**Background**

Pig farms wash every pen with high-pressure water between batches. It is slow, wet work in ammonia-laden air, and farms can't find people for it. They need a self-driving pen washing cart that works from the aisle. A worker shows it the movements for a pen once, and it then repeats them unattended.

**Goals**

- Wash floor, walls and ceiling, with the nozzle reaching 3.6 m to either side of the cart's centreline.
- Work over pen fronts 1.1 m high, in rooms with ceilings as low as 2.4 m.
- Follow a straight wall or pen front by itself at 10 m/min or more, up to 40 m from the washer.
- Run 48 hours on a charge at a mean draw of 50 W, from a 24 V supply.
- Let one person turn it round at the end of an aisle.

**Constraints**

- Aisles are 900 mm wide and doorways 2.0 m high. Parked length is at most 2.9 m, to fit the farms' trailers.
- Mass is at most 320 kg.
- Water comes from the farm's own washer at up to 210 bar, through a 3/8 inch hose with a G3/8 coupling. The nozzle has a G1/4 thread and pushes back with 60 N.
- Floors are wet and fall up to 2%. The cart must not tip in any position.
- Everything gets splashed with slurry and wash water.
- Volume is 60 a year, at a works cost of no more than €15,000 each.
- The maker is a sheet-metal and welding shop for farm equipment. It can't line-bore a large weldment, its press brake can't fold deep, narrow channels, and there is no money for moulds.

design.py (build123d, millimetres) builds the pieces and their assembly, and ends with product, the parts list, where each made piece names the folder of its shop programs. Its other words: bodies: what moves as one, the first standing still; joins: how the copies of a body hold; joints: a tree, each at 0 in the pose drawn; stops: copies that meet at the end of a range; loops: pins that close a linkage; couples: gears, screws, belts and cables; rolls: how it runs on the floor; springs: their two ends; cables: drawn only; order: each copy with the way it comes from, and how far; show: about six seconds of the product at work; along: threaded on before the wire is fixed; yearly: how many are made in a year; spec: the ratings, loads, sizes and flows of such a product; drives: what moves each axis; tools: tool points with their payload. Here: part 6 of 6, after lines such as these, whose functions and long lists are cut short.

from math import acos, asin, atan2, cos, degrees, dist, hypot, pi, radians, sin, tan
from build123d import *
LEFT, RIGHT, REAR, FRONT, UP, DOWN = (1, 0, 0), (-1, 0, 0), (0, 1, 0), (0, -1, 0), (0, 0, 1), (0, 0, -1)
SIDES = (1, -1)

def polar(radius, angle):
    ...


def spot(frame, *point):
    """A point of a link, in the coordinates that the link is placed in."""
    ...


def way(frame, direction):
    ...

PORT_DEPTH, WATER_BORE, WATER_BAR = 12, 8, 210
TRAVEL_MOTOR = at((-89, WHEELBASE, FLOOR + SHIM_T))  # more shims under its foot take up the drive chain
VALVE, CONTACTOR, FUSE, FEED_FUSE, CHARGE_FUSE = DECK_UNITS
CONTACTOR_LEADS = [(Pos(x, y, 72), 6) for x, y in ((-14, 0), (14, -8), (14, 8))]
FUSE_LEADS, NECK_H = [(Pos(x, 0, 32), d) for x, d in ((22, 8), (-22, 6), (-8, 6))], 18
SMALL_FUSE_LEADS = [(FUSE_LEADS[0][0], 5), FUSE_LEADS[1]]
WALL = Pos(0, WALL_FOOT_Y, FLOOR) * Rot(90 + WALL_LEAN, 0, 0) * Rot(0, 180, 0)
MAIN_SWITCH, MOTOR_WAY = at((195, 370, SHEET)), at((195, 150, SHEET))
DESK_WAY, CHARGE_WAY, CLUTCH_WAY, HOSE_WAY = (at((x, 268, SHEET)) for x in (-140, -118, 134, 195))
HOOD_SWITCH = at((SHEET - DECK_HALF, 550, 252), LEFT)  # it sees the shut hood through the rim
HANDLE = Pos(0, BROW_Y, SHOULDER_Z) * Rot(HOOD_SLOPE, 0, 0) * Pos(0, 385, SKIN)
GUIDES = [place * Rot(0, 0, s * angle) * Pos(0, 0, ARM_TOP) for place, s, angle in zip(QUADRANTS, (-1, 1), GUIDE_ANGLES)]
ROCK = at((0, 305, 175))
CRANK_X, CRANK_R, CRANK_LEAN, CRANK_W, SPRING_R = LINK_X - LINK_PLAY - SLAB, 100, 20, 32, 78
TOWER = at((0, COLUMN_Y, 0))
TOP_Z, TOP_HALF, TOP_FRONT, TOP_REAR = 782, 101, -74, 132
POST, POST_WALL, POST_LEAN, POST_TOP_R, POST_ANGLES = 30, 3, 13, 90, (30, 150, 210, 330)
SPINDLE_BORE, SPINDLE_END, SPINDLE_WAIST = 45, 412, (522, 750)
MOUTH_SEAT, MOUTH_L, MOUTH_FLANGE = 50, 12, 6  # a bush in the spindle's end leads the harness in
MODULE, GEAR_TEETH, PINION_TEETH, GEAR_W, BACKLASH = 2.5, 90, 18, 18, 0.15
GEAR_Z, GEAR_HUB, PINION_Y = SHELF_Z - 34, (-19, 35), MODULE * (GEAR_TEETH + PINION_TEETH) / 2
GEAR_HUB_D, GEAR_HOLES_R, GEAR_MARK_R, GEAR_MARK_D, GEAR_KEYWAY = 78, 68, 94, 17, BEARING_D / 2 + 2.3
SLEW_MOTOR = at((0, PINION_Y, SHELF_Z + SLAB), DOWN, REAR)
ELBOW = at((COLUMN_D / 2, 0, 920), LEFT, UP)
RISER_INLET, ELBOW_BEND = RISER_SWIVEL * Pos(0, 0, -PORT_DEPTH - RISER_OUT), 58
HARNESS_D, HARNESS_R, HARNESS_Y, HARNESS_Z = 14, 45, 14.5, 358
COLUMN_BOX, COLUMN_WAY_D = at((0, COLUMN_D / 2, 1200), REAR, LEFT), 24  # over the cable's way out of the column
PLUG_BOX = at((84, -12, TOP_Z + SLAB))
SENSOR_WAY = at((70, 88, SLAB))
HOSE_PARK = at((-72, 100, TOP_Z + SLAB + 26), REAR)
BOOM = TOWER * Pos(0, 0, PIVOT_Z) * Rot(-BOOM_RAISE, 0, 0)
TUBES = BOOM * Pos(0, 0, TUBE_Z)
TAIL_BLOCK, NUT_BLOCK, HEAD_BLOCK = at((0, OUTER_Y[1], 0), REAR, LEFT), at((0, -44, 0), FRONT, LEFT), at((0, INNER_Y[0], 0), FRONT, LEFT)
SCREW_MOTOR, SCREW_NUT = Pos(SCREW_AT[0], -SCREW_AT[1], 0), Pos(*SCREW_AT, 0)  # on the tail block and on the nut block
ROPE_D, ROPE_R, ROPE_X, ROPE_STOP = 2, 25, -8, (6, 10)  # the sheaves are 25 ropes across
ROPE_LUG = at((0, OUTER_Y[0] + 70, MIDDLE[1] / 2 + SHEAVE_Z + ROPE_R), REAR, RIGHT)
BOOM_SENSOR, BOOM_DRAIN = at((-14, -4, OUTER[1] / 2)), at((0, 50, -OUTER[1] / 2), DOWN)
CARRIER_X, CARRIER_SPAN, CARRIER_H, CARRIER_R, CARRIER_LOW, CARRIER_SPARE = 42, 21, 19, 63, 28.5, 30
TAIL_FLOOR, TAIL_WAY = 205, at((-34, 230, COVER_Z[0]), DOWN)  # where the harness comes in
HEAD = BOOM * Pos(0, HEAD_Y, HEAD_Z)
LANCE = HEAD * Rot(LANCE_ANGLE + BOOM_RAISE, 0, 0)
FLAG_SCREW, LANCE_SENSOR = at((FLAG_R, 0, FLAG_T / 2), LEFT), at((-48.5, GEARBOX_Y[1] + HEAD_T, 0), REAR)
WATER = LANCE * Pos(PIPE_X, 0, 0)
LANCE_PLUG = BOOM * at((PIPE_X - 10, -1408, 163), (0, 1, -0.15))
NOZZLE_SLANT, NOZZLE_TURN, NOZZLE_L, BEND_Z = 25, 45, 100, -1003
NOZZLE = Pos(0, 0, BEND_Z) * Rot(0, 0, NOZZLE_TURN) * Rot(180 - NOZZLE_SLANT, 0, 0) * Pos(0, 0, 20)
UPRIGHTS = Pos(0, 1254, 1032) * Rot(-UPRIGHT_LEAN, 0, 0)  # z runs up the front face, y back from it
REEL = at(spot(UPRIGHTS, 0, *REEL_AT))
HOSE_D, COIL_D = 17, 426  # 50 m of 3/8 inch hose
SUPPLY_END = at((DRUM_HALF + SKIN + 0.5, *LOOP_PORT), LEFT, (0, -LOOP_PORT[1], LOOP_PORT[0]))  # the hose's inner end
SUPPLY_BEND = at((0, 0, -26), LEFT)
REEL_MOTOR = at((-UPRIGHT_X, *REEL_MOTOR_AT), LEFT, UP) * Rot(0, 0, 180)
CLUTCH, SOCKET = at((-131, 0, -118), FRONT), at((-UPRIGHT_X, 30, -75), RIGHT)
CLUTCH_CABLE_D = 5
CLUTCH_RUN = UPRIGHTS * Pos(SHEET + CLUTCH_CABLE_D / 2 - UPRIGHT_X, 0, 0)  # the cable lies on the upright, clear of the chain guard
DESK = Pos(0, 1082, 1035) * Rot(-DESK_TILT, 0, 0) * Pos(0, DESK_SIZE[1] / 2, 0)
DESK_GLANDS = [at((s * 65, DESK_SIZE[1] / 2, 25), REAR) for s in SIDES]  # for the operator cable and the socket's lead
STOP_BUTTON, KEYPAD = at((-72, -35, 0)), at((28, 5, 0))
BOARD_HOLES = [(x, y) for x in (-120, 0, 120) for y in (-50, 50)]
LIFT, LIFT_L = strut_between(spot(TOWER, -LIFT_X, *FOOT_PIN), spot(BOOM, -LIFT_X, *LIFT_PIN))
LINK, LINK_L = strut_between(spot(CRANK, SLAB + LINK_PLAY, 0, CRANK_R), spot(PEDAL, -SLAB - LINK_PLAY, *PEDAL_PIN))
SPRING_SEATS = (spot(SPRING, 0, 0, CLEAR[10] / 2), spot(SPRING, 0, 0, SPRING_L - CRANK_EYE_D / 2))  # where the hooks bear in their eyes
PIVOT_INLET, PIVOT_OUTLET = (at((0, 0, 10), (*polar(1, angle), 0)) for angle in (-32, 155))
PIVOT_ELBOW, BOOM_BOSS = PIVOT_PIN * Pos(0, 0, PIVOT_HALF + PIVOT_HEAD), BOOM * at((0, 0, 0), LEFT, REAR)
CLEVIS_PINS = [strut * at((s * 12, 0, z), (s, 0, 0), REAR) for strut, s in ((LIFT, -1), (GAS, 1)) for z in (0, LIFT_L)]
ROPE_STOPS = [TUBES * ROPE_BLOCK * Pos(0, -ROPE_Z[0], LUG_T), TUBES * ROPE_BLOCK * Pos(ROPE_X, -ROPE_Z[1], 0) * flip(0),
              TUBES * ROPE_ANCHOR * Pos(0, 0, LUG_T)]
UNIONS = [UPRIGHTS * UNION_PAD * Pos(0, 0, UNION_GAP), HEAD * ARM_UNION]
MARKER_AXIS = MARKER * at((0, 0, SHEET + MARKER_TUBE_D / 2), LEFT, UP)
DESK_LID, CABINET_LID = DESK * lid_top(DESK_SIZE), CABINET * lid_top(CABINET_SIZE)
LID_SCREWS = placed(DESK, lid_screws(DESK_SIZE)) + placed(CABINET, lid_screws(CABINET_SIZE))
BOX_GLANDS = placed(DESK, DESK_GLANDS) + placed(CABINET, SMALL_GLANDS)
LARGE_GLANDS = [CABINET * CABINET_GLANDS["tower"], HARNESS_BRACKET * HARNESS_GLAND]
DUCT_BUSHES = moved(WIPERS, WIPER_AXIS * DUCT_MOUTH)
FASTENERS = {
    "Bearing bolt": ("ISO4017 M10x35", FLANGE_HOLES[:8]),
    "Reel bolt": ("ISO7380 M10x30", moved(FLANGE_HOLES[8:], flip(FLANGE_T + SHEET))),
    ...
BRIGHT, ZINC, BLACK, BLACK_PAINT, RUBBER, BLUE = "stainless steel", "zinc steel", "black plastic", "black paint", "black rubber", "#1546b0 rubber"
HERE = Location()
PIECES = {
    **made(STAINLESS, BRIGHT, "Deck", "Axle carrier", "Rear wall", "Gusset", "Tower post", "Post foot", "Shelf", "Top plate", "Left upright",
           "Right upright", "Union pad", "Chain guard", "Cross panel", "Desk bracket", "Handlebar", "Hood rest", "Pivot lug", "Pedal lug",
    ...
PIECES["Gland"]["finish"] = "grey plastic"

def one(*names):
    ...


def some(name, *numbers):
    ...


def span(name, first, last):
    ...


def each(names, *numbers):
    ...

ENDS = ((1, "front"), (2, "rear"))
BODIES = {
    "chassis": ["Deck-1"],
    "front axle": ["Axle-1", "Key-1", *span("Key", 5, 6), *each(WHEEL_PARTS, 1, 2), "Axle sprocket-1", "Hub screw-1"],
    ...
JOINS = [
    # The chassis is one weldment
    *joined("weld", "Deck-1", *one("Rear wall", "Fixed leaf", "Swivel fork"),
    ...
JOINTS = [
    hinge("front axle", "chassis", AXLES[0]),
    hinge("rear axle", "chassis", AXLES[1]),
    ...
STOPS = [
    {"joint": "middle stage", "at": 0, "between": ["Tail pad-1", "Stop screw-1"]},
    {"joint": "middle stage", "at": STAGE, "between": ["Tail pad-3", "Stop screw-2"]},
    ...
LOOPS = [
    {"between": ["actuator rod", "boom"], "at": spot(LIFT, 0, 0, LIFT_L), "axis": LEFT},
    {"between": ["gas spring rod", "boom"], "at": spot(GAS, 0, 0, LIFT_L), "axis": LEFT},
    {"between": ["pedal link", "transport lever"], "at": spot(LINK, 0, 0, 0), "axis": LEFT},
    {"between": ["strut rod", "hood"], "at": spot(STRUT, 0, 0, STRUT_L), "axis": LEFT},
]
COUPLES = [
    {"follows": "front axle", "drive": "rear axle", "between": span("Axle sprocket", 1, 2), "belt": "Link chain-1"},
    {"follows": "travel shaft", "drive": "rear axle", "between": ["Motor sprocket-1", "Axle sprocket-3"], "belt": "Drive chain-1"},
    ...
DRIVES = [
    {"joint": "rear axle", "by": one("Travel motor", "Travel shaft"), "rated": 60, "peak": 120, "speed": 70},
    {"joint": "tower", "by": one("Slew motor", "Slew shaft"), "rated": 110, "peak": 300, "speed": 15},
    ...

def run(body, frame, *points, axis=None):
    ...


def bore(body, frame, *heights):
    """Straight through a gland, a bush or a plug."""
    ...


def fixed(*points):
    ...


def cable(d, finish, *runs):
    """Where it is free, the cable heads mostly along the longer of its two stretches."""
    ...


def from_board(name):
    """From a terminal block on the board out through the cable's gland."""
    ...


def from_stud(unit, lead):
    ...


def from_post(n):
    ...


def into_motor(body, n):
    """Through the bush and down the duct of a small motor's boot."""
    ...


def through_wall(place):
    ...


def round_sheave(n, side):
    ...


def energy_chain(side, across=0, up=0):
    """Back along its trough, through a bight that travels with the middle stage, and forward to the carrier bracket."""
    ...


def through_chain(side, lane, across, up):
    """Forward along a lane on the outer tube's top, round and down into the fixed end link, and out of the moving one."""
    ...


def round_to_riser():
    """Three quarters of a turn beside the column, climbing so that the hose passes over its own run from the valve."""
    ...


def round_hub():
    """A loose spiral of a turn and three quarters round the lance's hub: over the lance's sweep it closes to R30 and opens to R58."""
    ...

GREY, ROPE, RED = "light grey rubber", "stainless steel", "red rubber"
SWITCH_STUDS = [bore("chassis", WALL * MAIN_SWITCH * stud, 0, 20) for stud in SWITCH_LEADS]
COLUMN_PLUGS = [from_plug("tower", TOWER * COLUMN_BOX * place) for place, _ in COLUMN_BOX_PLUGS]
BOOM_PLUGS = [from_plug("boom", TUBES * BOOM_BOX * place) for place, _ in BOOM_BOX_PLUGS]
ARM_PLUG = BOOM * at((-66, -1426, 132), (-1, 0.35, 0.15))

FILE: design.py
# Rails: 24 V from two batteries in series, through the 30 A main fuse, the main switch and the contactor to the drive board, in 6 mm2.
#        24 V control feed from ahead of the contactor, through the 7.5 A feed fuse beside it and a 2 A fuse on the board;
#        from it 5 V, 1 A for the encoders and 3.3 V for the processor.
#        A 4 A charger on the joystick socket feeds the batteries ahead of the main switch, by its own 1.5 mm2 lead and the 5 A charge fuse,
#        and returns by the operator cable. So it sees the batteries, and charges with the robot switched off and dead;
#        a link in its plug tells the controller, which then starts nothing.
# The stop button lies in the contactor's coil circuit: it cuts all bridges, and the water valve closes.
# The controller opens the water valve only where weights, jet and a 2% fall leave at least 140 N m against tipping;
# with the nozzle more than 3.3 m to either side, the jet must also point level or down.
# The hood switch lies in series with the coil as well, so no gear or chain moves under a raised hood.
# Each motor has its own bridge, blade fuse and 16 A terminal block; 150 W take 8 A, and twice that for a few seconds.
# Gland     cores                               load                                       driver or input
# plus      6 mm2                               contactor                                  24 V 30 A
# minus     6 mm2                               batteries                                  return
# feed      1.5 mm2                             feed fuse                                  control supply
# operator  8 x 0.75 mm2                        controller, stop button, joystick socket   24 V, serial link, coil circuit, returns
# tower     8 x 1.5 mm2, 14 x 0.25 screened     lift 150 W (10 A fuse), telescope, arm     four bridges, their encoders, two home
#                                               and nozzle 80 W each (7.5 A)               switches and the nozzle's index
# slew      2 x 1.5 mm2, 4 x 0.25 screened      slew motor 100 W (7.5 A)                   bridge, encoder
# travel    2 x 2.5 mm2, 4 x 0.25 screened      travel motor 150 W (10 A)                  bridge, encoder
# reel      2 x 1.5 mm2                         reel motor 75 W (7.5 A)                    bridge
# valve     2 x 0.75 mm2                        water valve 15 W                           low-side switch
# coil      2 x 0.75 mm2                        contactor coil and hood switch             low-side switch
# home      3 x 0.34 mm2                        tower's home switch                        24 V input
# marker    3 x 0.34 mm2                        marker wand                                24 V input
# The tower harness is robot cable for 360 degrees of twist a metre; it has 0.95 m between its grips for the tower's 200 each way.
# It branches only in the column's and the boom's box; beyond them each 80 W motor has 2 x 1 mm2 and a screened encoder line.
# Cables go through their glands with bare ends, and the keyed plugs are screwed on inside.
# No brake is switched: worms and the lift's screw lock themselves, and the telescope's brake is a wrap spring.
# Tower, telescope and lance are zeroed on their home switches, the lift on its end switch and the nozzle on its motor's index.
# The board keeps the counts while it is off, so it knows which side the tower stands on.
# Fixed runs are tied to posts and tubes
CABLES = [
    # Water: washer, reel, strainer, valve, column, boom, arm union. The last turns of the supply hose stay on the drum.
    # The three hoses between reel and boom, and their ends, are for 250 bar
    cable(HOSE_D, BLUE, run("chassis", REEL, (-30, 40, 200), (-34, -10, 205), (-40, -70, 196)), run("chassis", TOWER * HOSE_PARK, (0, 0, 95), (0, 0, 70))),
    cable(14, RUBBER, run("chassis", UNIONS[0], (0, 30, 48), (0, 45, 48), axis=REAR), run("chassis", UPRIGHTS, (-220, 17, -538), (-205, 14, -603), (-196, 28, -654)),
          through_wall(HOSE_WAY)[::-1],
          fixed((-148, 792, 417), (-20, 814, 330), (56, 829, 272)), run("chassis", VALVE, (0, 125, 28), (0, 110, 28), axis=REAR)),
    cable(12, RUBBER, run("chassis", VALVE, (0, -30, 28), (0, -40, 28), axis=REAR), round_to_riser(),
          run("chassis", RISER_INLET, (ELBOW_BEND, 0, ELBOW_BEND), axis=LEFT)),
    cable(14, BLUE, run("tower", TOWER * ELBOW, (ELBOW_BEND, 0, ELBOW_BEND), (68, 0, ELBOW_BEND), axis=LEFT),
          run("tower", HERE, (90, 593, 1040), (90, 751, 1082), (90, 865, 1115), (90, 890, 1167)),
          run("boom", HERE, (90, 843, 1209), (70, 700, 1250)), bore("boom", PIVOT_ELBOW * PIVOT_INLET, 120, 108)),
    # The boom's hose is thermoplastic, DN6 for 275 bar, and bends to R40
    cable(11, BLUE, bore("boom", PIVOT_ELBOW * PIVOT_OUTLET, 24, 32), run("boom", BOOM, (47, -80, 26), (42, -260, 98), (38, -370, 126)),
          through_chain(1, 21, 0, 1), run("inner stage", BOOM, (5, -1453, 147), (-76, -1448, 103)),
          run("inner stage", UNIONS[1], (0, 30, 48), axis=REAR)),
    *(cable(CARRIER_H, BLACK, energy_chain(s)) for s in SIDES),  # the energy chains between their end links
    # Supply
    cable(8, RED, from_post(0), from_post(1)[::-1]),
    cable(8, RED, from_post(2), fixed((203, 140, 478), (203, 270, 435), (130, 372, 350)), from_stud(FUSE, FUSE_LEADS[0])[::-1]),
    cable(6, RED, from_stud(FUSE, FUSE_LEADS[2]), fixed((20, 425, 355), (-70, 490, 395), (-190, 550, 420), (-205, 670, 465)), SWITCH_STUDS[1][::-1]),
    cable(6, RED, SWITCH_STUDS[0], fixed((-192, 672, 455), (-180, 550, 410), (-70, 470, 385)), from_stud(CONTACTOR, CONTACTOR_LEADS[2])[::-1]),
    cable(6, RED, from_board("plus"), fixed((-200, 325, 500), (-150, 345, 390)), from_stud(CONTACTOR, CONTACTOR_LEADS[0])[::-1]),
    cable(6, RUBBER, from_board("minus"), fixed((205, 292, 515)), from_post(3)[::-1]),
    cable(6, RED, from_stud(CONTACTOR, CONTACTOR_LEADS[1]), fixed((-5, 398, 345)), from_stud(FEED_FUSE, SMALL_FUSE_LEADS[1])[::-1]),
    cable(5, RED, from_board("feed"), fixed((205, 368, 500), (160, 400, 370)), from_stud(FEED_FUSE, SMALL_FUSE_LEADS[0])[::-1]),
    cable(6, RED, from_stud(FUSE, FUSE_LEADS[1]), run("chassis", FUSE, (-22, -22.5, 75), axis=REAR), from_stud(CHARGE_FUSE, SMALL_FUSE_LEADS[1])[::-1]),
    cable(5, RED, from_stud(CHARGE_FUSE, SMALL_FUSE_LEADS[0]), fixed((112, 400, 322), (125, 550, 345), (110, 720, 395)), through_wall(CHARGE_WAY),
          run("chassis", UPRIGHTS, (118, 12, -640), (116, 10, -330), (116, 12, -190), (92, 40, -105), (0, 24, -80)),
          run("chassis", UPRIGHTS, (-130, 26, -75), (-146, 26, -75), axis=LEFT)),
    cable(5, RUBBER, bore("chassis", HOOD_SWITCH, 43, 50), fixed((-150, 515, 255), (-100, 450, 258)), run("chassis", CONTACTOR, (-14, 20, 35))),
    # Chassis
    cable(6, RUBBER, from_board("valve"), fixed((198, 405, 500), (125, 410, 385), (100, 570, 372)), bore("chassis", VALVE, 116, 108)),
    cable(6, RUBBER, from_board("coil"), fixed((-200, 365, 500), (-140, 395, 340)), run("chassis", CONTACTOR, (-20, 45, 65), (0, 20, 50))),
    cable(9, RUBBER, from_board("travel"), fixed((-200, 405, 495), (-125, 415, 380), (-92, 470, 325)), run("chassis", TRAVEL_MOTOR, (0, -240, 94))),
    cable(7, RUBBER, from_board("reel"), fixed((-100, 505, 534), (-170, 560, 515), (-190, 660, 385), (-195, 850, 335)), through_wall(MOTOR_WAY),
          run("chassis", UPRIGHTS * REEL_MOTOR, (120, 215, -33), (50, 215, -33), (28, 178, -33))),
    cable(8, RUBBER, from_board("slew"), fixed((104, 530, 538), (190, 580, 533), (215, 680, 523)), run("chassis", TOWER * SLEW_MOTOR, (28, 178, -33))),
    cable(5, RUBBER, from_board("home"), fixed((70, 505, 545), (92, 535, 545)), run("chassis", TOWER, (GEAR_MARK_R, 0, GEAR_Z + GEAR_W + 48))),
    cable(5, GREY, from_board("marker"), fixed((45, 505, 560), (55, 610, 700)),
          bore("chassis", TOWER * Pos(0, 0, TOP_Z) * SENSOR_WAY, -23, 3), run("chassis", TOWER * PLUG_BOX, (-4, 67, 20), (0, 28, 13))),
    # The marker's lead is unplugged before the hood is opened
    cable(5, RUBBER, run("hood", MARKER_AXIS, (0, 0, 76), (0, 0, 88)),
          run("hood", HERE, (118, 440, 798), (158, 369, 778), (168, 309, 754), (139, 276, 742), (84, 302, 759), (34, 367, 795), (22, 436, 826)),
          run("chassis", TOWER * PLUG_BOX, (-8, -50, 16), (0, -28, 15))),
    cable(8, GREY, from_board("operator"), fixed((-68, 540, 560), (-40, 630, 580), (60, 755, 565)), through_wall(DESK_WAY),
          run("chassis", UPRIGHTS, *((-DESK_WAY.position.X, 16, z) for z in (-640, -325, -32)), axis=UP), run("chassis", UPRIGHTS, (128, 42, -14), (95, 64, -20)),
          bore("chassis", DESK * DESK_GLANDS[0], 30, -12), run("chassis", DESK_LID * KEYPAD, (15, 5, -45), (10, 0, -28))),
    cable(7, GREY, run("chassis", UPRIGHTS, (-146, 33, -75), (-130, 33, -75), axis=LEFT), run("chassis", UPRIGHTS, (-98, 58, -52)),
          bore("chassis", DESK * DESK_GLANDS[1], 30, -12), run("chassis", DESK_LID * KEYPAD, (-25, 14, -48), (-12, 10, -28))),
    cable(4, RED, run("chassis", DESK_LID * STOP_BUTTON, (0, 0, -44), (12, 5, -62)), run("chassis", DESK_LID * KEYPAD, (-40, -5, -52), (-25, 0, -28))),
    # The tower harness is drawn up the column with a wire before the box goes on
    cable(HARNESS_D, RUBBER, from_board("tower"), fixed((-60, 505, 535), (-135, 545, 525), (-150, 560, 440), (-100, 625, 390), (-90, 695, 376), (-45, 738, 366)),
          bore("chassis", LARGE_GLANDS[1], 60, 0), run("chassis", TOWER, (0, HARNESS_Y + HARNESS_R, HARNESS_Z), axis=REAR),
          bore("chassis", TOWER * Pos(0, HARNESS_Y, 0), HARNESS_Z + HARNESS_R, SPINDLE_END + MOUTH_L),
          bore("tower", TOWER * Pos(0, HARNESS_Y, 0), ELBOW.position.Z), bore("tower", TOWER * Pos(0, -22, 0), 1150), bore("tower", TOWER * COLUMN_BOX, -6, 20)),
    cable(7, RUBBER, COLUMN_PLUGS[1], run("tower", TOWER, (-92, 25, 1185), (-80, -25, 1160)), into_motor("actuator tube", 2)),
    # The boom's harness hangs in a loop behind the column
    cable(12, RUBBER, COLUMN_PLUGS[0], run("tower", HERE, (0, 695, 1141), (-22, 768, 1108), (-18, 835, 1020), (11, 794, 950), (20, 734, 1020)),
          run("boom", HERE, (-22, 772, 1236)), bore("boom", BOOM * TAIL_WAY, 15, -10), run("boom", BOOM, (-39, 180, 100), (-42, 40, 135)), BOOM_PLUGS[0][::-1]),
    cable(5, RUBBER, BOOM_PLUGS[1], run("boom", BOOM, (-2, -50, 162), (-12, -18, 177)), run("boom", TUBES * BOOM_SENSOR, (0, 0, 38))),
    cable(7, RUBBER, BOOM_PLUGS[2], run("boom", BOOM, (36, -15, 145), (20, 170, 128), (8, 255, 98), (6, 258, 72)),
          run("boom", TUBES * TAIL_BLOCK * SCREW_MOTOR, (0, 0, 150))),
    # Three chain leads go to the head; the motors' have plugs there, screwed on after the caps
    cable(7, RUBBER, BOOM_PLUGS[3], through_chain(-1, 26, -4.4, 1), run("inner stage", BOOM, (-50, -1428, 153)),
          run("inner stage", ARM_PLUG, (0, 0, 0), (0, 0, 62)),
          run("inner stage", BOOM, (-142, -1420, 165)), into_motor("inner stage", 0)),
    *(cable(d, BLACK, run("inner stage", ARM_PLUG, (0, 0, start), (0, 0, end))) for d, start, end in ((13, 4, 58), (20, 16, 46))),
    cable(4, RUBBER, BOOM_PLUGS[4], through_chain(-1, 20, 4.4, 5), run("inner stage", BOOM, (-36, -1428, 152), (-40, -1420, 105)),
          bore("inner stage", HEAD * LANCE_SENSOR, 39, 24)),
    cable(7, GREY, BOOM_PLUGS[5], through_chain(-1, 14, 4.4, -1.8),
          run("inner stage", BOOM, (-22, -1436, 168), (20, -1458, 164), (50, -1488, 136)), round_hub(),
          run("lance", BOOM, (76, -1482, 125), (96, -1452, 158)), run("lance", LANCE_PLUG, (0, 0, -10), (0, 0, 92)),
          run("lance", BOOM, (116, -1299, 138), (128, -1343, 132), (134, -1410, 146), (134, -1452, 156)), into_motor("lance", 1)),
    *(cable(d, BLACK, run("lance", LANCE_PLUG, (0, 0, start), (0, 0, end))) for d, start, end in ((13, 0, 84), (23, 18, 62))),
    # Ropes: the first draws the inner tube out, the second draws it in; the stud tensions both
    cable(ROPE_D, ROPE, run("boom", TUBES * ROPE_LUG, (0, 0, -52)), round_sheave(0, 1), run("inner stage", ROPE_STOPS[0], (0, 0, ROPE_STOP[1]))),
    cable(ROPE_D, ROPE, run("boom", ROPE_STOPS[2], (0, 0, ROPE_STOP[1]), (0, 0, -10)), round_sheave(1, -1),
          run("inner stage", ROPE_STOPS[1], (0, 0, ROPE_STOP[1]))),
    # The clutch's push-pull cable
    cable(CLUTCH_CABLE_D, RUBBER, bore("chassis", UPRIGHTS * CLUTCH, -50, -55), run("chassis", UPRIGHTS, (-140, 104, -179), (-150, 37, -254)),
          run("chassis", CLUTCH_RUN, (0, 10, -316), (0, 10, -500), axis=UP), run("chassis", CLUTCH_RUN, (0, 32, -630), axis=UP),
          through_wall(CLUTCH_WAY)[::-1], fixed((-80, 771, 406)), run("chassis", TRAVEL_MOTOR, (42, 0, 110))),
]


# ================================================================ order of assembly
def put(copies, heading=None, travel=100):
    copies = [copies] if isinstance(copies, str) else copies
    return {"put": copies, "from": heading, "travel": travel} if heading else {"put": copies}


def led(copies, *moves):
    """Led in along several straight moves, given from its place outward."""
    return {**put(copies), "path": moves}


def laid(copy, how):
    return {"put": [copy], "in_place": how}


def group(name, *steps):
    return {"group": name, "steps": steps}


def along(frame, *move):
    return way(frame, move)


def drive_in(name, *numbers, travel=50, end=UP, after=()):
    """Fasteners go in along their axes, one step for each direction; after is the rest of the way out."""
    places, steps = FASTENERS[name][1], {}
    for n in numbers or range(1, len(places) + 1):
        steps.setdefault(tuple(round(v, 5) + 0 for v in way(places[n - 1], end)), []).append(f"{name}-{n}")
    return [led(copies, tuple(travel * v for v in heading), *after) if after else put(copies, heading, travel) for heading, copies in steps.items()]


def both_sides(names, left, right, travel):
    """Of each name, one copy from the left and one from the right."""
    return [put(each(names, n), side, travel) for n, side in ((left, LEFT), (right, RIGHT))]


def tail_pads(first):
    """Two from above and two from below; their screws hold the block in the tube as well."""
    return [*(put(span(name, n + skip, n + skip + 1), heading, 30) for name, skip in (("Pad shim", 8), ("Tail pad", 0))
              for n, heading in ((first, ABOVE), (first + 2, BELOW))),
            *drive_in("Tail pad screw", *range(first, first + 4))]


def mouth_pads(first, travel):
    return [*(put(span(name, first, first + 3), AHEAD, travel) for name in ("Pad shim", "Slide pad")),
            *drive_in("Pad screw", *range(first, first + 4), travel=20)]


def motor_cap(copy, n):
    """The cap, and then its bush, are threaded over the motor's lead."""
    return [put(name, way(DUCT_BUSHES[n], UP), 120) for name in (copy, f"Lead bush-{n + 1}")]


def box_steps(name, nuts, glands):
    return [put(f"{name} box-1"), *(put(f"Lid nut-{n}", way(LID_SCREWS[n - 1], UP), 20) for n in nuts), *drive_in("Gland", *glands),
            *drive_in("Gland nut", *glands, travel=15)]


AHEAD, ASTERN, ABOVE, BELOW = (way(BOOM, heading) for heading in (FRONT, REAR, UP, DOWN))
LANCE_FRONT, LANCE_REAR, LANCE_DOWN = way(LANCE, FRONT), way(LANCE, REAR), way(LANCE, DOWN)
BEHIND_WALL, BEHIND_UPRIGHTS, BEFORE_UPRIGHTS = way(WALL, UP), way(UPRIGHTS, REAR), way(UPRIGHTS, FRONT)
OUT_FORWARD = (0, -900, 0)

WELD_CHASSIS = [
    put("Deck-1"),
    *drive_in("Strap stud"),
    *drive_in("Belly stud"),
    put([*span("Axle carrier", 1, 2), *span("Rock bracket", 1, 2), *span("Hood rest", 1, 4), "Fixed leaf-1", "Hood leaf-1"], DOWN),
    put([*span("Pivot boss", 1, 2), *some("Quadrant", 1, 3)], DOWN),
    put(span("Quadrant spacer", 1, 8), DOWN),
    put(some("Quadrant", 2, 4), DOWN),
    put([*some("Pivot lug", 1, 3), *each(("Gusset", "Battery rail"), 1, 2), *span("Post foot", 1, 4), "Swivel fork-1"], UP, 300),
    group("tower frame", put("Shelf-1"), *(put(f"Tower post-{n + 1}", (*polar(1, angle), 0), 300) for n, angle in enumerate(POST_ANGLES)),
          put("Top plate-1", UP), put("Hose holder-1", UP)),
    put("@tower frame", UP, 600),
    put("Rear wall-1", REAR, 400),
    put("Front lap-1", FRONT),
    *both_sides(["Shoulder lap"], 1, 2, 150),
    put([*one("Left upright", "Right upright", "Hose guide"), "Pedal lug-1"], BEHIND_WALL, 500),
    put("Handlebar-1", LEFT, 500),
    put("Cross panel-1", BEHIND_UPRIGHTS, 200),
    group("desk bracket", put("Desk bracket-1"), *drive_in("Desk nut", travel=10)),
    put("@desk bracket", BEFORE_UPRIGHTS),
    put("Union pad-1", RIGHT),
]

FIT_BUSHES = [
    put([*some("Small bush", 1, 3), "Lead bush-4", *one("Desk bush", "Large bush")], BEHIND_WALL, 20),
    put(["Small bush-2", "Front seal-1"], UP, 20),
    *both_sides(["Shoulder seal"], 1, 2, 150),
]

FIT_RUNNING_GEAR = [
    group("front axle", put("Axle-1"), put("Key-1", UP), put("Axle sprocket-1", RIGHT, 260), *drive_in("Hub screw", 1),
          *both_sides(("Bearing flange", "Bearing insert"), 1, 2, 120), *drive_in("Insert screw", 1, 2)),
    group("rear axle", put("Axle-2"), put(span("Key", 2, 3), UP), put("Axle sprocket-2", RIGHT, 220), put("Axle sprocket-3", LEFT, 480),
          *drive_in("Hub screw", 2, 3),
          *both_sides(("Bearing flange", "Bearing insert"), 3, 4, 120), *drive_in("Insert screw", 3, 4)),
    put(["@front axle"], DOWN, 150),
    put(["@rear axle"], DOWN, 150),
    *drive_in("Bearing bolt"),
    *drive_in("Bearing nut", *range(1, 9), travel=17, after=[(0, 0, -200)]),
    group("travel drive", put(one("Travel motor", "Travel shaft")), put("Motor sprocket-1", RIGHT), *drive_in("Hub screw", 5)),
    led(span("Motor shim", 1, 2), (0, 0, 25), (34, 0, 0), (0, -720, 0), (0, 0, 600)),
    led("@travel drive", (0, 0, 25), (34, 0, 0), (0, -620, 0), (0, 0, 600)),
    *drive_in("Travel bolt", travel=160, after=[OUT_FORWARD]),
    *drive_in("Travel nut", travel=200),
    led("Harness bracket-1", (0, 0, 20), (0, 95, 0), (0, 0, 45), (400, 0, 0)),
    *(step for name in ("Stud washer", "Strap nut") for step in drive_in(name, 5, 6, travel=70, after=[(0, 80, 0), (400, 0, 0)])),
    led("Large gland-2", (0, 85, 0), (400, 0, 0)),
    *drive_in("Large gland nut", 2, travel=25, after=[(400, 0, 0)]),
    group("transport lever", put("Rock shaft-1"), put("Wheel leg-1", LEFT, 250), put("Wheel leg-2", RIGHT, 250), put("Crank-1", LEFT),
          put("Chain slipper-1", RIGHT),
          group("castor", put("Transport wheel-1"), *both_sides(["Long sleeve"], 4, 3, 50)), put("@castor", DOWN, 150),
          *drive_in("Castor bolt", travel=80), *drive_in("Pivot nut", 4)),
    {**put("@transport lever", DOWN, 200), "turn": {"at": tuple(ROCK.position), "axis": RIGHT, "angle": CRANK_LEAN}},
    *both_sides(["Pivot bush"], 1, 2, 50),
    *drive_in("End washer", 3, 4),
    *drive_in("Rock bolt"),
    put("Return spring-1", UP),
    laid("Link chain-1", "opened"),
    laid("Drive chain-1", "opened"),
    group("belly guard", put("Belly guard-1"), put("Wear strip-1", UP, 120), *drive_in("Strip screw")),
    put("@belly guard", DOWN, 150),
    *drive_in("Stud washer", 7, 8, 9, 10, travel=200),
    *drive_in("Belly nut", travel=200),
    group("pedal", put("Pedal-1"), put("Tread plate-1", FRONT), put("Pedal rubber-1", FRONT), put("Short sleeve-1", LEFT)),
    put("@pedal", LEFT),
    *drive_in("Pedal bolt"), *drive_in("Pivot washer", 3), *drive_in("Pivot nut", 3),
    put("Pedal link-1", way(LINK, UP), 750),
    put("Link pin-1", RIGHT, 30),
    put("Link pin-2", LEFT, 30),
    *drive_in("Pin clip", 5, 6, travel=20, end=RIGHT),
]

FIT_TOWER = [
    *(group(f"bearing {n}", put(f"Bearing housing-{n}"), put(each(("Tower bearing", "Tower race"), n), heading)) for n, heading in ((1, UP), (2, DOWN))),
    led("@bearing 1", (0, 0, -150), OUT_FORWARD),
    led("@bearing 2", (0, 0, 60), OUT_FORWARD),
    put("Seal plate-1", UP),
    *drive_in("Housing screw", travel=30),
    group("column", put("Column-1"), led("Riser-1", (-23, 0, 0), (0, 0, -120)), put("Spindle-1", DOWN, 550), put("Spindle bush-1", DOWN),
          put(span("Foot lug", 1, 2), FRONT), put("Column cap-1", UP), put(span("Fork cheek", 1, 2), UP),
          led("Cheek bush-1", (-15, 0, 0), (0, 0, 60)), led("Cheek bush-2", (15, 0, 0), (0, 0, 60)), *both_sides(["Eye bush"], 1, 2, 30),
          put("Collar-1", DOWN, 500), *drive_in("Collar screw"), put("Seal ring-1", DOWN, 460), put("Column elbow-1", LEFT),
          put("Column box-1", REAR), *drive_in("Column box screw"), put("Column plate-1", FRONT), *drive_in("Plate screw")),
    put("@column", UP, 450),
    led(one("Slew motor", "Slew shaft"), (0, 0, 56), (0, 12, 0), (-130, 0, 0), (0, 0, -40), (-400, 0, 0)),
    *drive_in("Slew motor screw", travel=100, after=[OUT_FORWARD]),
    led("Gear key-1", (0, 20, 0), (0, 0, -128), OUT_FORWARD),
    led("Slew gear-1", (0, 0, -128), OUT_FORWARD),
    led("Shaft nut-1", (0, 0, -80), OUT_FORWARD),
    led("Slew pinion-1", (0, 0, -45), (0, 50, 0), (400, 0, 0)),
    *drive_in("Hub screw", 7, travel=20),
    led("Home switch-1", (0, 0, 40), (300, 0, 0)),
    *drive_in("Switch nut", 1, travel=35, after=[(300, 0, 0)]),
]

FIT_REEL = [
    group("reel", put("Reel shaft-1"), put("Reel drum-1", LEFT, 250), put("Reel flange-1", LEFT), put("Reel flange-2", RIGHT),
          *both_sides(["Reel hub"], 1, 2, 100), group("reel pipe", put("Reel pipe-1"), put("Reel elbow-1", DOWN)), led("@reel pipe", (0, 0, 8), (100, 0, 0)),
          group("hose end", put("Supply end-1"), put("Hose clip-1", way(REEL * SUPPLY_END, LEFT), 40)), led("@hose end", (-20, 0, 0), (0, -150, 200)),
          *drive_in("Clip screw"), *drive_in("Clip nut", travel=20, after=[(0, -150, 200)]), laid("Supply hose-1", "wound"),
          put("Shaft plug-1", LEFT), put("Key-4", UP), put("Axle sprocket-4", RIGHT), *drive_in("Hub screw", 4),
          *both_sides(("Bearing flange", "Bearing insert"), 5, 6, 60),
          *drive_in("Insert screw", 5, 6)),
    put(one("Reel motor", "Reel motor shaft"), RIGHT),
    *drive_in("Reel motor screw", travel=100, after=[(0, 400, 0)]),
    put("Motor sprocket-2", LEFT, 60),
    *drive_in("Hub screw", 6, travel=20),
    put("@reel", BEHIND_UPRIGHTS, 500),
    put(span("Bearing nut", 9, 12), BEHIND_UPRIGHTS, 400),
    *drive_in("Reel bolt"),
    laid("Reel chain-1", "opened"),
    group("chain guard", put("Chain guard-1"), *drive_in("Chain guard nut", travel=10)),
    put("@chain guard", BEHIND_UPRIGHTS, 400),
    *drive_in("Chain guard screw", travel=20),
    put(one("Union body", "Union stem"), RIGHT),
    put("Union spacer-1", RIGHT),
    *drive_in("Reel union screw"),
    put("Hose coupling-1", REAR, 30),
]

FIT_ELECTRICS = [
    group("water valve", put("Valve-1"), put("Strainer-1", REAR)),
    led("@water valve", (0, 0, 25), (0, -560, 0), (0, 0, 600)),
    group("riser swivel", put(each(("Swivel body", "Swivel stem"), 2)), put("Column elbow-2", DOWN)),
    led("@riser swivel", (0, 0, -15), (-20, 0, 0), (0, -400, 0), (0, 0, 600)),
    led("Hood switch-1", (10, 0, 0), (0, 0, 60), (-300, 0, 0)),
    *drive_in("Switch nut", 4, travel=46, after=[(0, 0, 60), (-300, 0, 0)]),
    put("Main switch-1", BEHIND_WALL, 80),
    put("Button nut-2", way(WALL, DOWN), 65),
    led(one("Contactor", "Main fuse", "Feed fuse", "Charge fuse"), (0, 0, 20), (0, -200, 0), (0, 0, 600)),
    *drive_in("Foot screw"),
    group("control box", *box_steps("Control", range(5, 9), range(3, len(BOX_GLANDS) + 1)), put("Large gland-1", REAR, 30),
          *drive_in("Large gland nut", 1, travel=16), put(span("Standoff", 1, len(BOARD_HOLES)), DOWN)),
    led("@control box", (0, 0, 5), (0, -250, 0), (0, 0, 400)),
    put(span("Sealing washer", 5, 8), UP),
    *drive_in("Box screw", 5, 6, 7, 8, travel=100),
    led("Drive board-1", (0, 0, 90), (0, -300, 0)),
    *drive_in("Board screw", travel=100),
    group("control lid", put("Control lid-1"), put("Control gasket-1", DOWN)),
    led("@control lid", (0, 0, 25), (0, -300, 0)),
    *drive_in("Lid screw", 5, 6, 7, 8, travel=15),
    group("desk box", *box_steps("Desk", range(1, 5), [1, 2])),
    led("@desk box", along(DESK, 0, -60, 0), along(DESK, 0, 0, 200)),
    put(span("Sealing washer", 1, 4), way(DESK, UP), 120),
    *drive_in("Box screw", 1, 2, 3, 4, travel=120),
    group("desk lid", put("Desk lid-1"), put("Desk gasket-1", way(DESK, DOWN)), put(one("Keypad", "Stop button"), way(DESK, UP)),
          *drive_in("Keypad screw"), put("Button nut-1", way(DESK, DOWN))),
    put("@desk lid", way(DESK, UP)),
    *drive_in("Lid screw", 1, 2, 3, 4, travel=15),
    put("Joystick socket-1", RIGHT), *drive_in("Gland nut", len(BOX_GLANDS) + 1, travel=20),
    put(one("Clutch head", "Clutch knob"), BEFORE_UPRIGHTS, 60), *drive_in("Clutch nut", travel=60),
    put(span("Cable saddle", 1, 2), BEHIND_UPRIGHTS), *drive_in("Saddle screw"),
    *both_sides(["Grip"], 1, 2, 130),
    put("Plug box-1", LEFT), *drive_in("Plug box screw"),
    put("Battery-1", UP, 400),
    put("Battery-2", UP, 400),
    *(step for n, s in zip((1, 2), SIDES) for step in (
        group(f"strap {n}", put(f"Battery strap-{n}"), put(span("Battery pad", 2 * n - 1, 2 * n), DOWN)), led(f"@strap {n}", (0, 0, 65), (s * 300, 0, 0)))),
    *drive_in("Stud washer", 1, 2, 3, 4, travel=70, after=[(400, 0, 0)]),
    *drive_in("Strap nut", 1, 2, 3, 4, travel=70, after=[(400, 0, 0)]),
    put(span("Post boot", 1, 4), UP),
]

# The hood is welded on the bench with its leaf and lug, hung on the hinge's pin, and pinned to the strut while it stands open
FIT_HOOD = [
    group("strut", put(one("Strut tube", "Strut rod")), put(span("Long sleeve", 1, 2), LEFT, 30), put("Pivot lug-2", RIGHT),
          *drive_in("Pivot washer", 2), *drive_in("Strut bolt", 2), *drive_in("Pivot nut", 2)),
    put("@strut", UP, 400),
    *drive_in("Pivot washer", 1, travel=45, after=[(0, 0, 60), (-200, 0, 0)]),
    *drive_in("Strut bolt", 1, travel=45, after=[(0, 0, 60), (-200, 0, 0)]),
    *drive_in("Pivot nut", 1, travel=15, after=[(0, 0, 400)]),
    group("hood", put("Hood front-1"), put("Left hood side-1", LEFT), put("Right hood side-1", RIGHT), *drive_in("Latch nut"),
          *drive_in("Marker nut"), put("Handle-1", way(HANDLE, UP)), *drive_in("Handle screw"),
          put(span("Marker spacer", 1, 2), UP), put("Marker plate-1", UP), put("Marker tube-1", UP), *drive_in("Marker screw"),
          put("Marker wand-1", LEFT, 340), put("Star knob-1", UP)),
    led("@hood", (0, 0, 30), (0, -1200, 0)),
    put(one("Latch body", "Latch pin"), RIGHT),
]

# Ropes, hose and harness are drawn in with the tubes
FIT_BOOM = [
    group("inner stage", put("Inner tube-1"), put("Rope block-1", ASTERN), *tail_pads(5), put("Rope stop-2", ASTERN), put("Rope plate-1", ASTERN),
          *drive_in("Rope plate screw"), put("Rope stop-1", ASTERN)),
    group("middle stage", put("Middle tube-1"), put("@inner stage", ASTERN, 1520), *drive_in("Catch screw"),
          group("nut block", put("Nut block-1"), put("Screw nut-1", AHEAD), *drive_in("Nut screw")), put("@nut block", ASTERN), *tail_pads(1),
          group("rear sheave", put("Sheave holder-2"), put("Sheave-2", ASTERN), *drive_in("Sheave pin", 2, end=DOWN)),
          put("@rear sheave", ASTERN), put("Nut plate-2", BELOW), *drive_in("Holder screw", 3, 4, travel=100)),
    group("outer tube", put("Outer tube-1"), group("boom lugs", put("Boom boss-1"), *both_sides(["Boom lug"], 1, 2, 40)), put("@boom lugs", BELOW),
          *(step for side, heading, nuts in (("Left", LEFT, (1, 3, 5)), ("Right", RIGHT, (2, 4, 6))) for step in (
              group(f"{side} trough", put(f"{side} trough-1"), *drive_in("Cover nut", *nuts, travel=10)), put(f"@{side} trough", heading))),
          put(one("Rope lug", "Carrier lug"), ABOVE), put("Rope anchor-1", AHEAD), *drive_in("Stop nut"), *both_sides(["Eye bush"], 3, 4, 30)),
    group("boom", put("@outer tube"), group("rope stud", put("Rope stud-1"), put("Rope nut-2", ASTERN)), put("@rope stud", AHEAD), put("Rope nut-1", ASTERN),
          put("Carrier guide-1", AHEAD), *drive_in("Carrier guide screw"),
          *mouth_pads(1, 60), put("@middle stage", ASTERN, 1600), put("Rope stop-3", AHEAD, 200), *drive_in("Stop screw"), *mouth_pads(5, 200),
          group("front sheave", put("Sheave holder-1"), put("Sheave-1", AHEAD), *drive_in("Sheave pin", 1, end=DOWN), put("Carrier rest-1", ASTERN),
                *drive_in("Rest screw")),
          put("@front sheave", ABOVE), put("Nut plate-1", AHEAD), *drive_in("Holder screw", 1, 2),
          put("Head block-1", AHEAD), *drive_in("Block screw", 5, 6, 7, 8),
          group("head plate", put("Head plate-1"), put("Carrier bracket-1", ASTERN), *drive_in("Carrier screw"), put(span("Carrier end", 3, 4), ABOVE),
                *drive_in("Carrier end screw", 5, 6, 7, 8), put("Home switch-3", ASTERN), *drive_in("Switch nut", 3)),
          put("@head plate", AHEAD, 200), *drive_in("Spigot screw"), put("Tail block-1", ASTERN), *drive_in("Block screw", 1, 2, 3, 4),
          put(one("Screw motor", "Lead screw"), ASTERN, 900), *drive_in("Tail motor screw", travel=170), put("Home switch-2", ABOVE),
          *drive_in("Switch nut", 2), *both_sides(["Carrier end"], 1, 2, 60), put("Boom box-1", ABOVE), *drive_in("Carrier end screw", 1, 2, 3, 4),
          *drive_in("Boom box screw")),
    put("@boom", ABOVE),
    put("Pivot pin-1", LEFT),
    *drive_in("Pin washer"), *drive_in("Pin nut"), *drive_in("Boss screw"),
    put("Pivot elbow-1", LEFT),
    group("actuator", put(one("Actuator tube", "Actuator motor", "Actuator rod")), put("Gear cover-2", RIGHT),
          *motor_cap("Motor cap-2", 2)),
    put("@actuator", way(LIFT, FRONT), 60),
    put(one("Gas spring tube", "Gas spring rod"), way(LIFT, FRONT), 60),

    *(put(f"Clevis pin-{n + 1}", way(place, UP), 30) for n, place in enumerate(CLEVIS_PINS)),
    *(put(f"Pin clip-{n + 1}", way(place, RIGHT), 20) for n, place in enumerate(CLEVIS_PINS)),
    group("boom cover", put("Boom cover-1"), put("Boom cover side-1", RIGHT)),
    put("@boom cover", ABOVE, 200),
    group("tail cap", put("Tail cap-1"), put(span("Cover rod", 1, 2), AHEAD), put("Harness bush-1", BELOW)),
    put("@tail cap", ASTERN, 200),
    *drive_in("Cover screw"),
]

FIT_LANCE = [
    put(one("Gearbox", "Gearbox worm", "Gearbox wheel"), AHEAD),
    *drive_in("Head screw", travel=20),
    group("arm motor", put(one("Arm motor", "Arm motor shaft")), put("Head gear cover-1", ABOVE),
          *motor_cap("Head motor cap-1", 0), put("Motor adapter-1", BELOW), *drive_in("Wiper screw", 1, 2, 3)),
    put("@arm motor", ABOVE),
    *drive_in("Adapter screw", travel=80),
    put("Guard-1", AHEAD, 150),
    *drive_in("Guard bolt"),
    group("lance", put("Arm shaft-1"), put("Lance tube-1", LANCE_DOWN), put("Gear plate-1", LANCE_FRONT), put("Hub key-1", way(LANCE, UP)),
          put("Lance elbow-1", LEFT), put(one("Swivel body", "Swivel stem"), LANCE_DOWN),
          group("nozzle drive", put(one("Angle gear", "Angle gear input", "Angle gear output")), put(one("Nozzle motor", "Nozzle motor shaft"), LANCE_REAR),
                *drive_in("Wiper screw", 4, 5, travel=18), put("Gear cover-1", LANCE_REAR), *motor_cap("Motor cap-1", 1)),
          put("@nozzle drive", LEFT), *drive_in("Gear bolt"), put("Nozzle spindle-1", LANCE_DOWN, 150), *drive_in("Spindle screw"),
          led([*span("Hose end", 1, 2), "Coupling hose-1"], along(LANCE, 0, 0, -20), (100, 0, 0)), put("Lance pipe-1", LANCE_DOWN, 600),
          put("Tip block-1", LANCE_DOWN), *drive_in("Tip bolt"), *drive_in("Tip nut"), put("Nozzle bend-1", LANCE_DOWN),
          put("Nozzle-1", way(WATER * NOZZLE, UP))),
    put("@lance", LEFT, 120),
    put("Home flag-1", RIGHT),
    *drive_in("Flag screw"),
    put(one("Arm union body", "Arm union stem"), RIGHT),
    put("Union spacer-2", RIGHT),
    *drive_in("Arm union screw", travel=80),
]

FIT_WHEELS = [
    *(step for n in (1, 3) for step in both_sides(["Axle ring"], n, n + 1, 100)),
    *drive_in("Ring pin", end=DOWN),
    put(span("Key", 5, 8), UP, 15),
    *drive_in("Wheel stud"),
    *(step for n in (1, 3) for names in (("Rim", "Tyre"), ["Wheel washer"], ["Wheel nut"]) for step in both_sides(names, n, n + 1, 120)),
    *(step for n, end in ENDS for step in (
        group(f"{end} socket", put(f"Guide socket-{n}"), *drive_in("Clamp nut", n)),
        put(f"@{end} socket", way(GUIDES[n - 1], LEFT), 260), put(f"Guide sleeve-{n}", DOWN), *drive_in("Guide bolt", n), put(f"Lock pin-{n}", UP, 50),
        group(f"{end} guide", put(f"{end.title()} guide bar-1"),
              *(put(each(names, n), UP, 150) for names in (["Guide axle"], ("Guide hub", "Guide tyre"), ["Guide spacer"])),
              *drive_in("End washer", n), *drive_in("Wheel nut", n + 4)),
        put(f"@{end} guide", way(GUIDES[n - 1], LEFT), 150), put(f"Toggle screw-{n}", DOWN, 40))),
]

ORDER = WELD_CHASSIS + FIT_BUSHES + FIT_TOWER + FIT_RUNNING_GEAR + FIT_REEL + FIT_ELECTRICS + FIT_HOOD + FIT_BOOM + FIT_LANCE + FIT_WHEELS

product = {
    "name": "Pen washing robot",
    "yearly": 60,
    "pieces": PIECES,
    "bodies": BODIES,
    "joins": JOINS,
    "joints": JOINTS,
    "stops": STOPS,
    "loops": LOOPS,
    "couples": COUPLES,
    "drives": DRIVES,
    "tools": [{"on": "Nozzle-1", "at": spot(WATER * NOZZLE, 0, 0, NOZZLE_L), "payload_kg": 6}],  # the jet's 60 N of thrust
    "rolls": {"along": FRONT, "wheels": [[f"{end} axle", tyre] for n, end in ENDS for tyre in some("Tyre", 2 * n - 1, 2 * n)], "driven_by": "rear axle"},
    "springs": [{"copy": "Return spring-1", "from": ["chassis", SPRING_SEATS[0]], "to": ["transport lever", SPRING_SEATS[1]]}],
    "cables": CABLES,
    "order": ORDER,
    "show": [
        {"move": {"rear axle": 180, "reel": 150, "boom": 15}, "seconds": 1.5},
        {"move": {"tower": -85, "lance": -45, "nozzle": 180}, "seconds": 1.5},
        {"move": {"middle stage": 600, "boom": -5, "lance": -70, "nozzle": 540}, "seconds": 1.5},
        {"move": {"tower": -50, "lance": 10, "nozzle": 900}, "seconds": 1.5},
        {"move": {"tower": 0, "middle stage": 0, "boom": 0, "lance": 0, "nozzle": 1080}, "seconds": 1.5},
    ],
    "spec": {
        "grams": 285000, "volts": 24, "watts": 50, "run_hours": 48,  # the watts are a working day's mean
        "size": [None, 816, None],  # 680 over the road wheels, and the rear guide wheel swung out to the wall
        "mates": [["Nozzle bend-1", "G1/4"], ["Hose coupling-1", "G3/8"]],
        "loads": [{"in": copy, "bar": WATER_BAR} for copy in one("Reel pipe", "Reel shaft", "Riser", "Nozzle spindle", "Lance pipe")],
        "flows": [
            {"of": "water", "bar": WATER_BAR, "bore": 6, "in": spot(REEL * SUPPLY_END * SUPPLY_BEND, 0, 0, 20), "out": spot(UNIONS[0], 0, 26, 48)},
            {"of": "water", "bar": WATER_BAR, "bore": 6, "in": spot(RISER_INLET, 54, 0, ELBOW_BEND), "out": spot(TOWER * ELBOW, 54, 0, ELBOW_BEND)},
            {"of": "water", "bar": WATER_BAR, "bore": 6, "in": spot(UNIONS[1], 0, 26, 48), "out": spot(WATER * NOZZLE, 0, 0, PORT_DEPTH + 2)},
        ],
    },
}
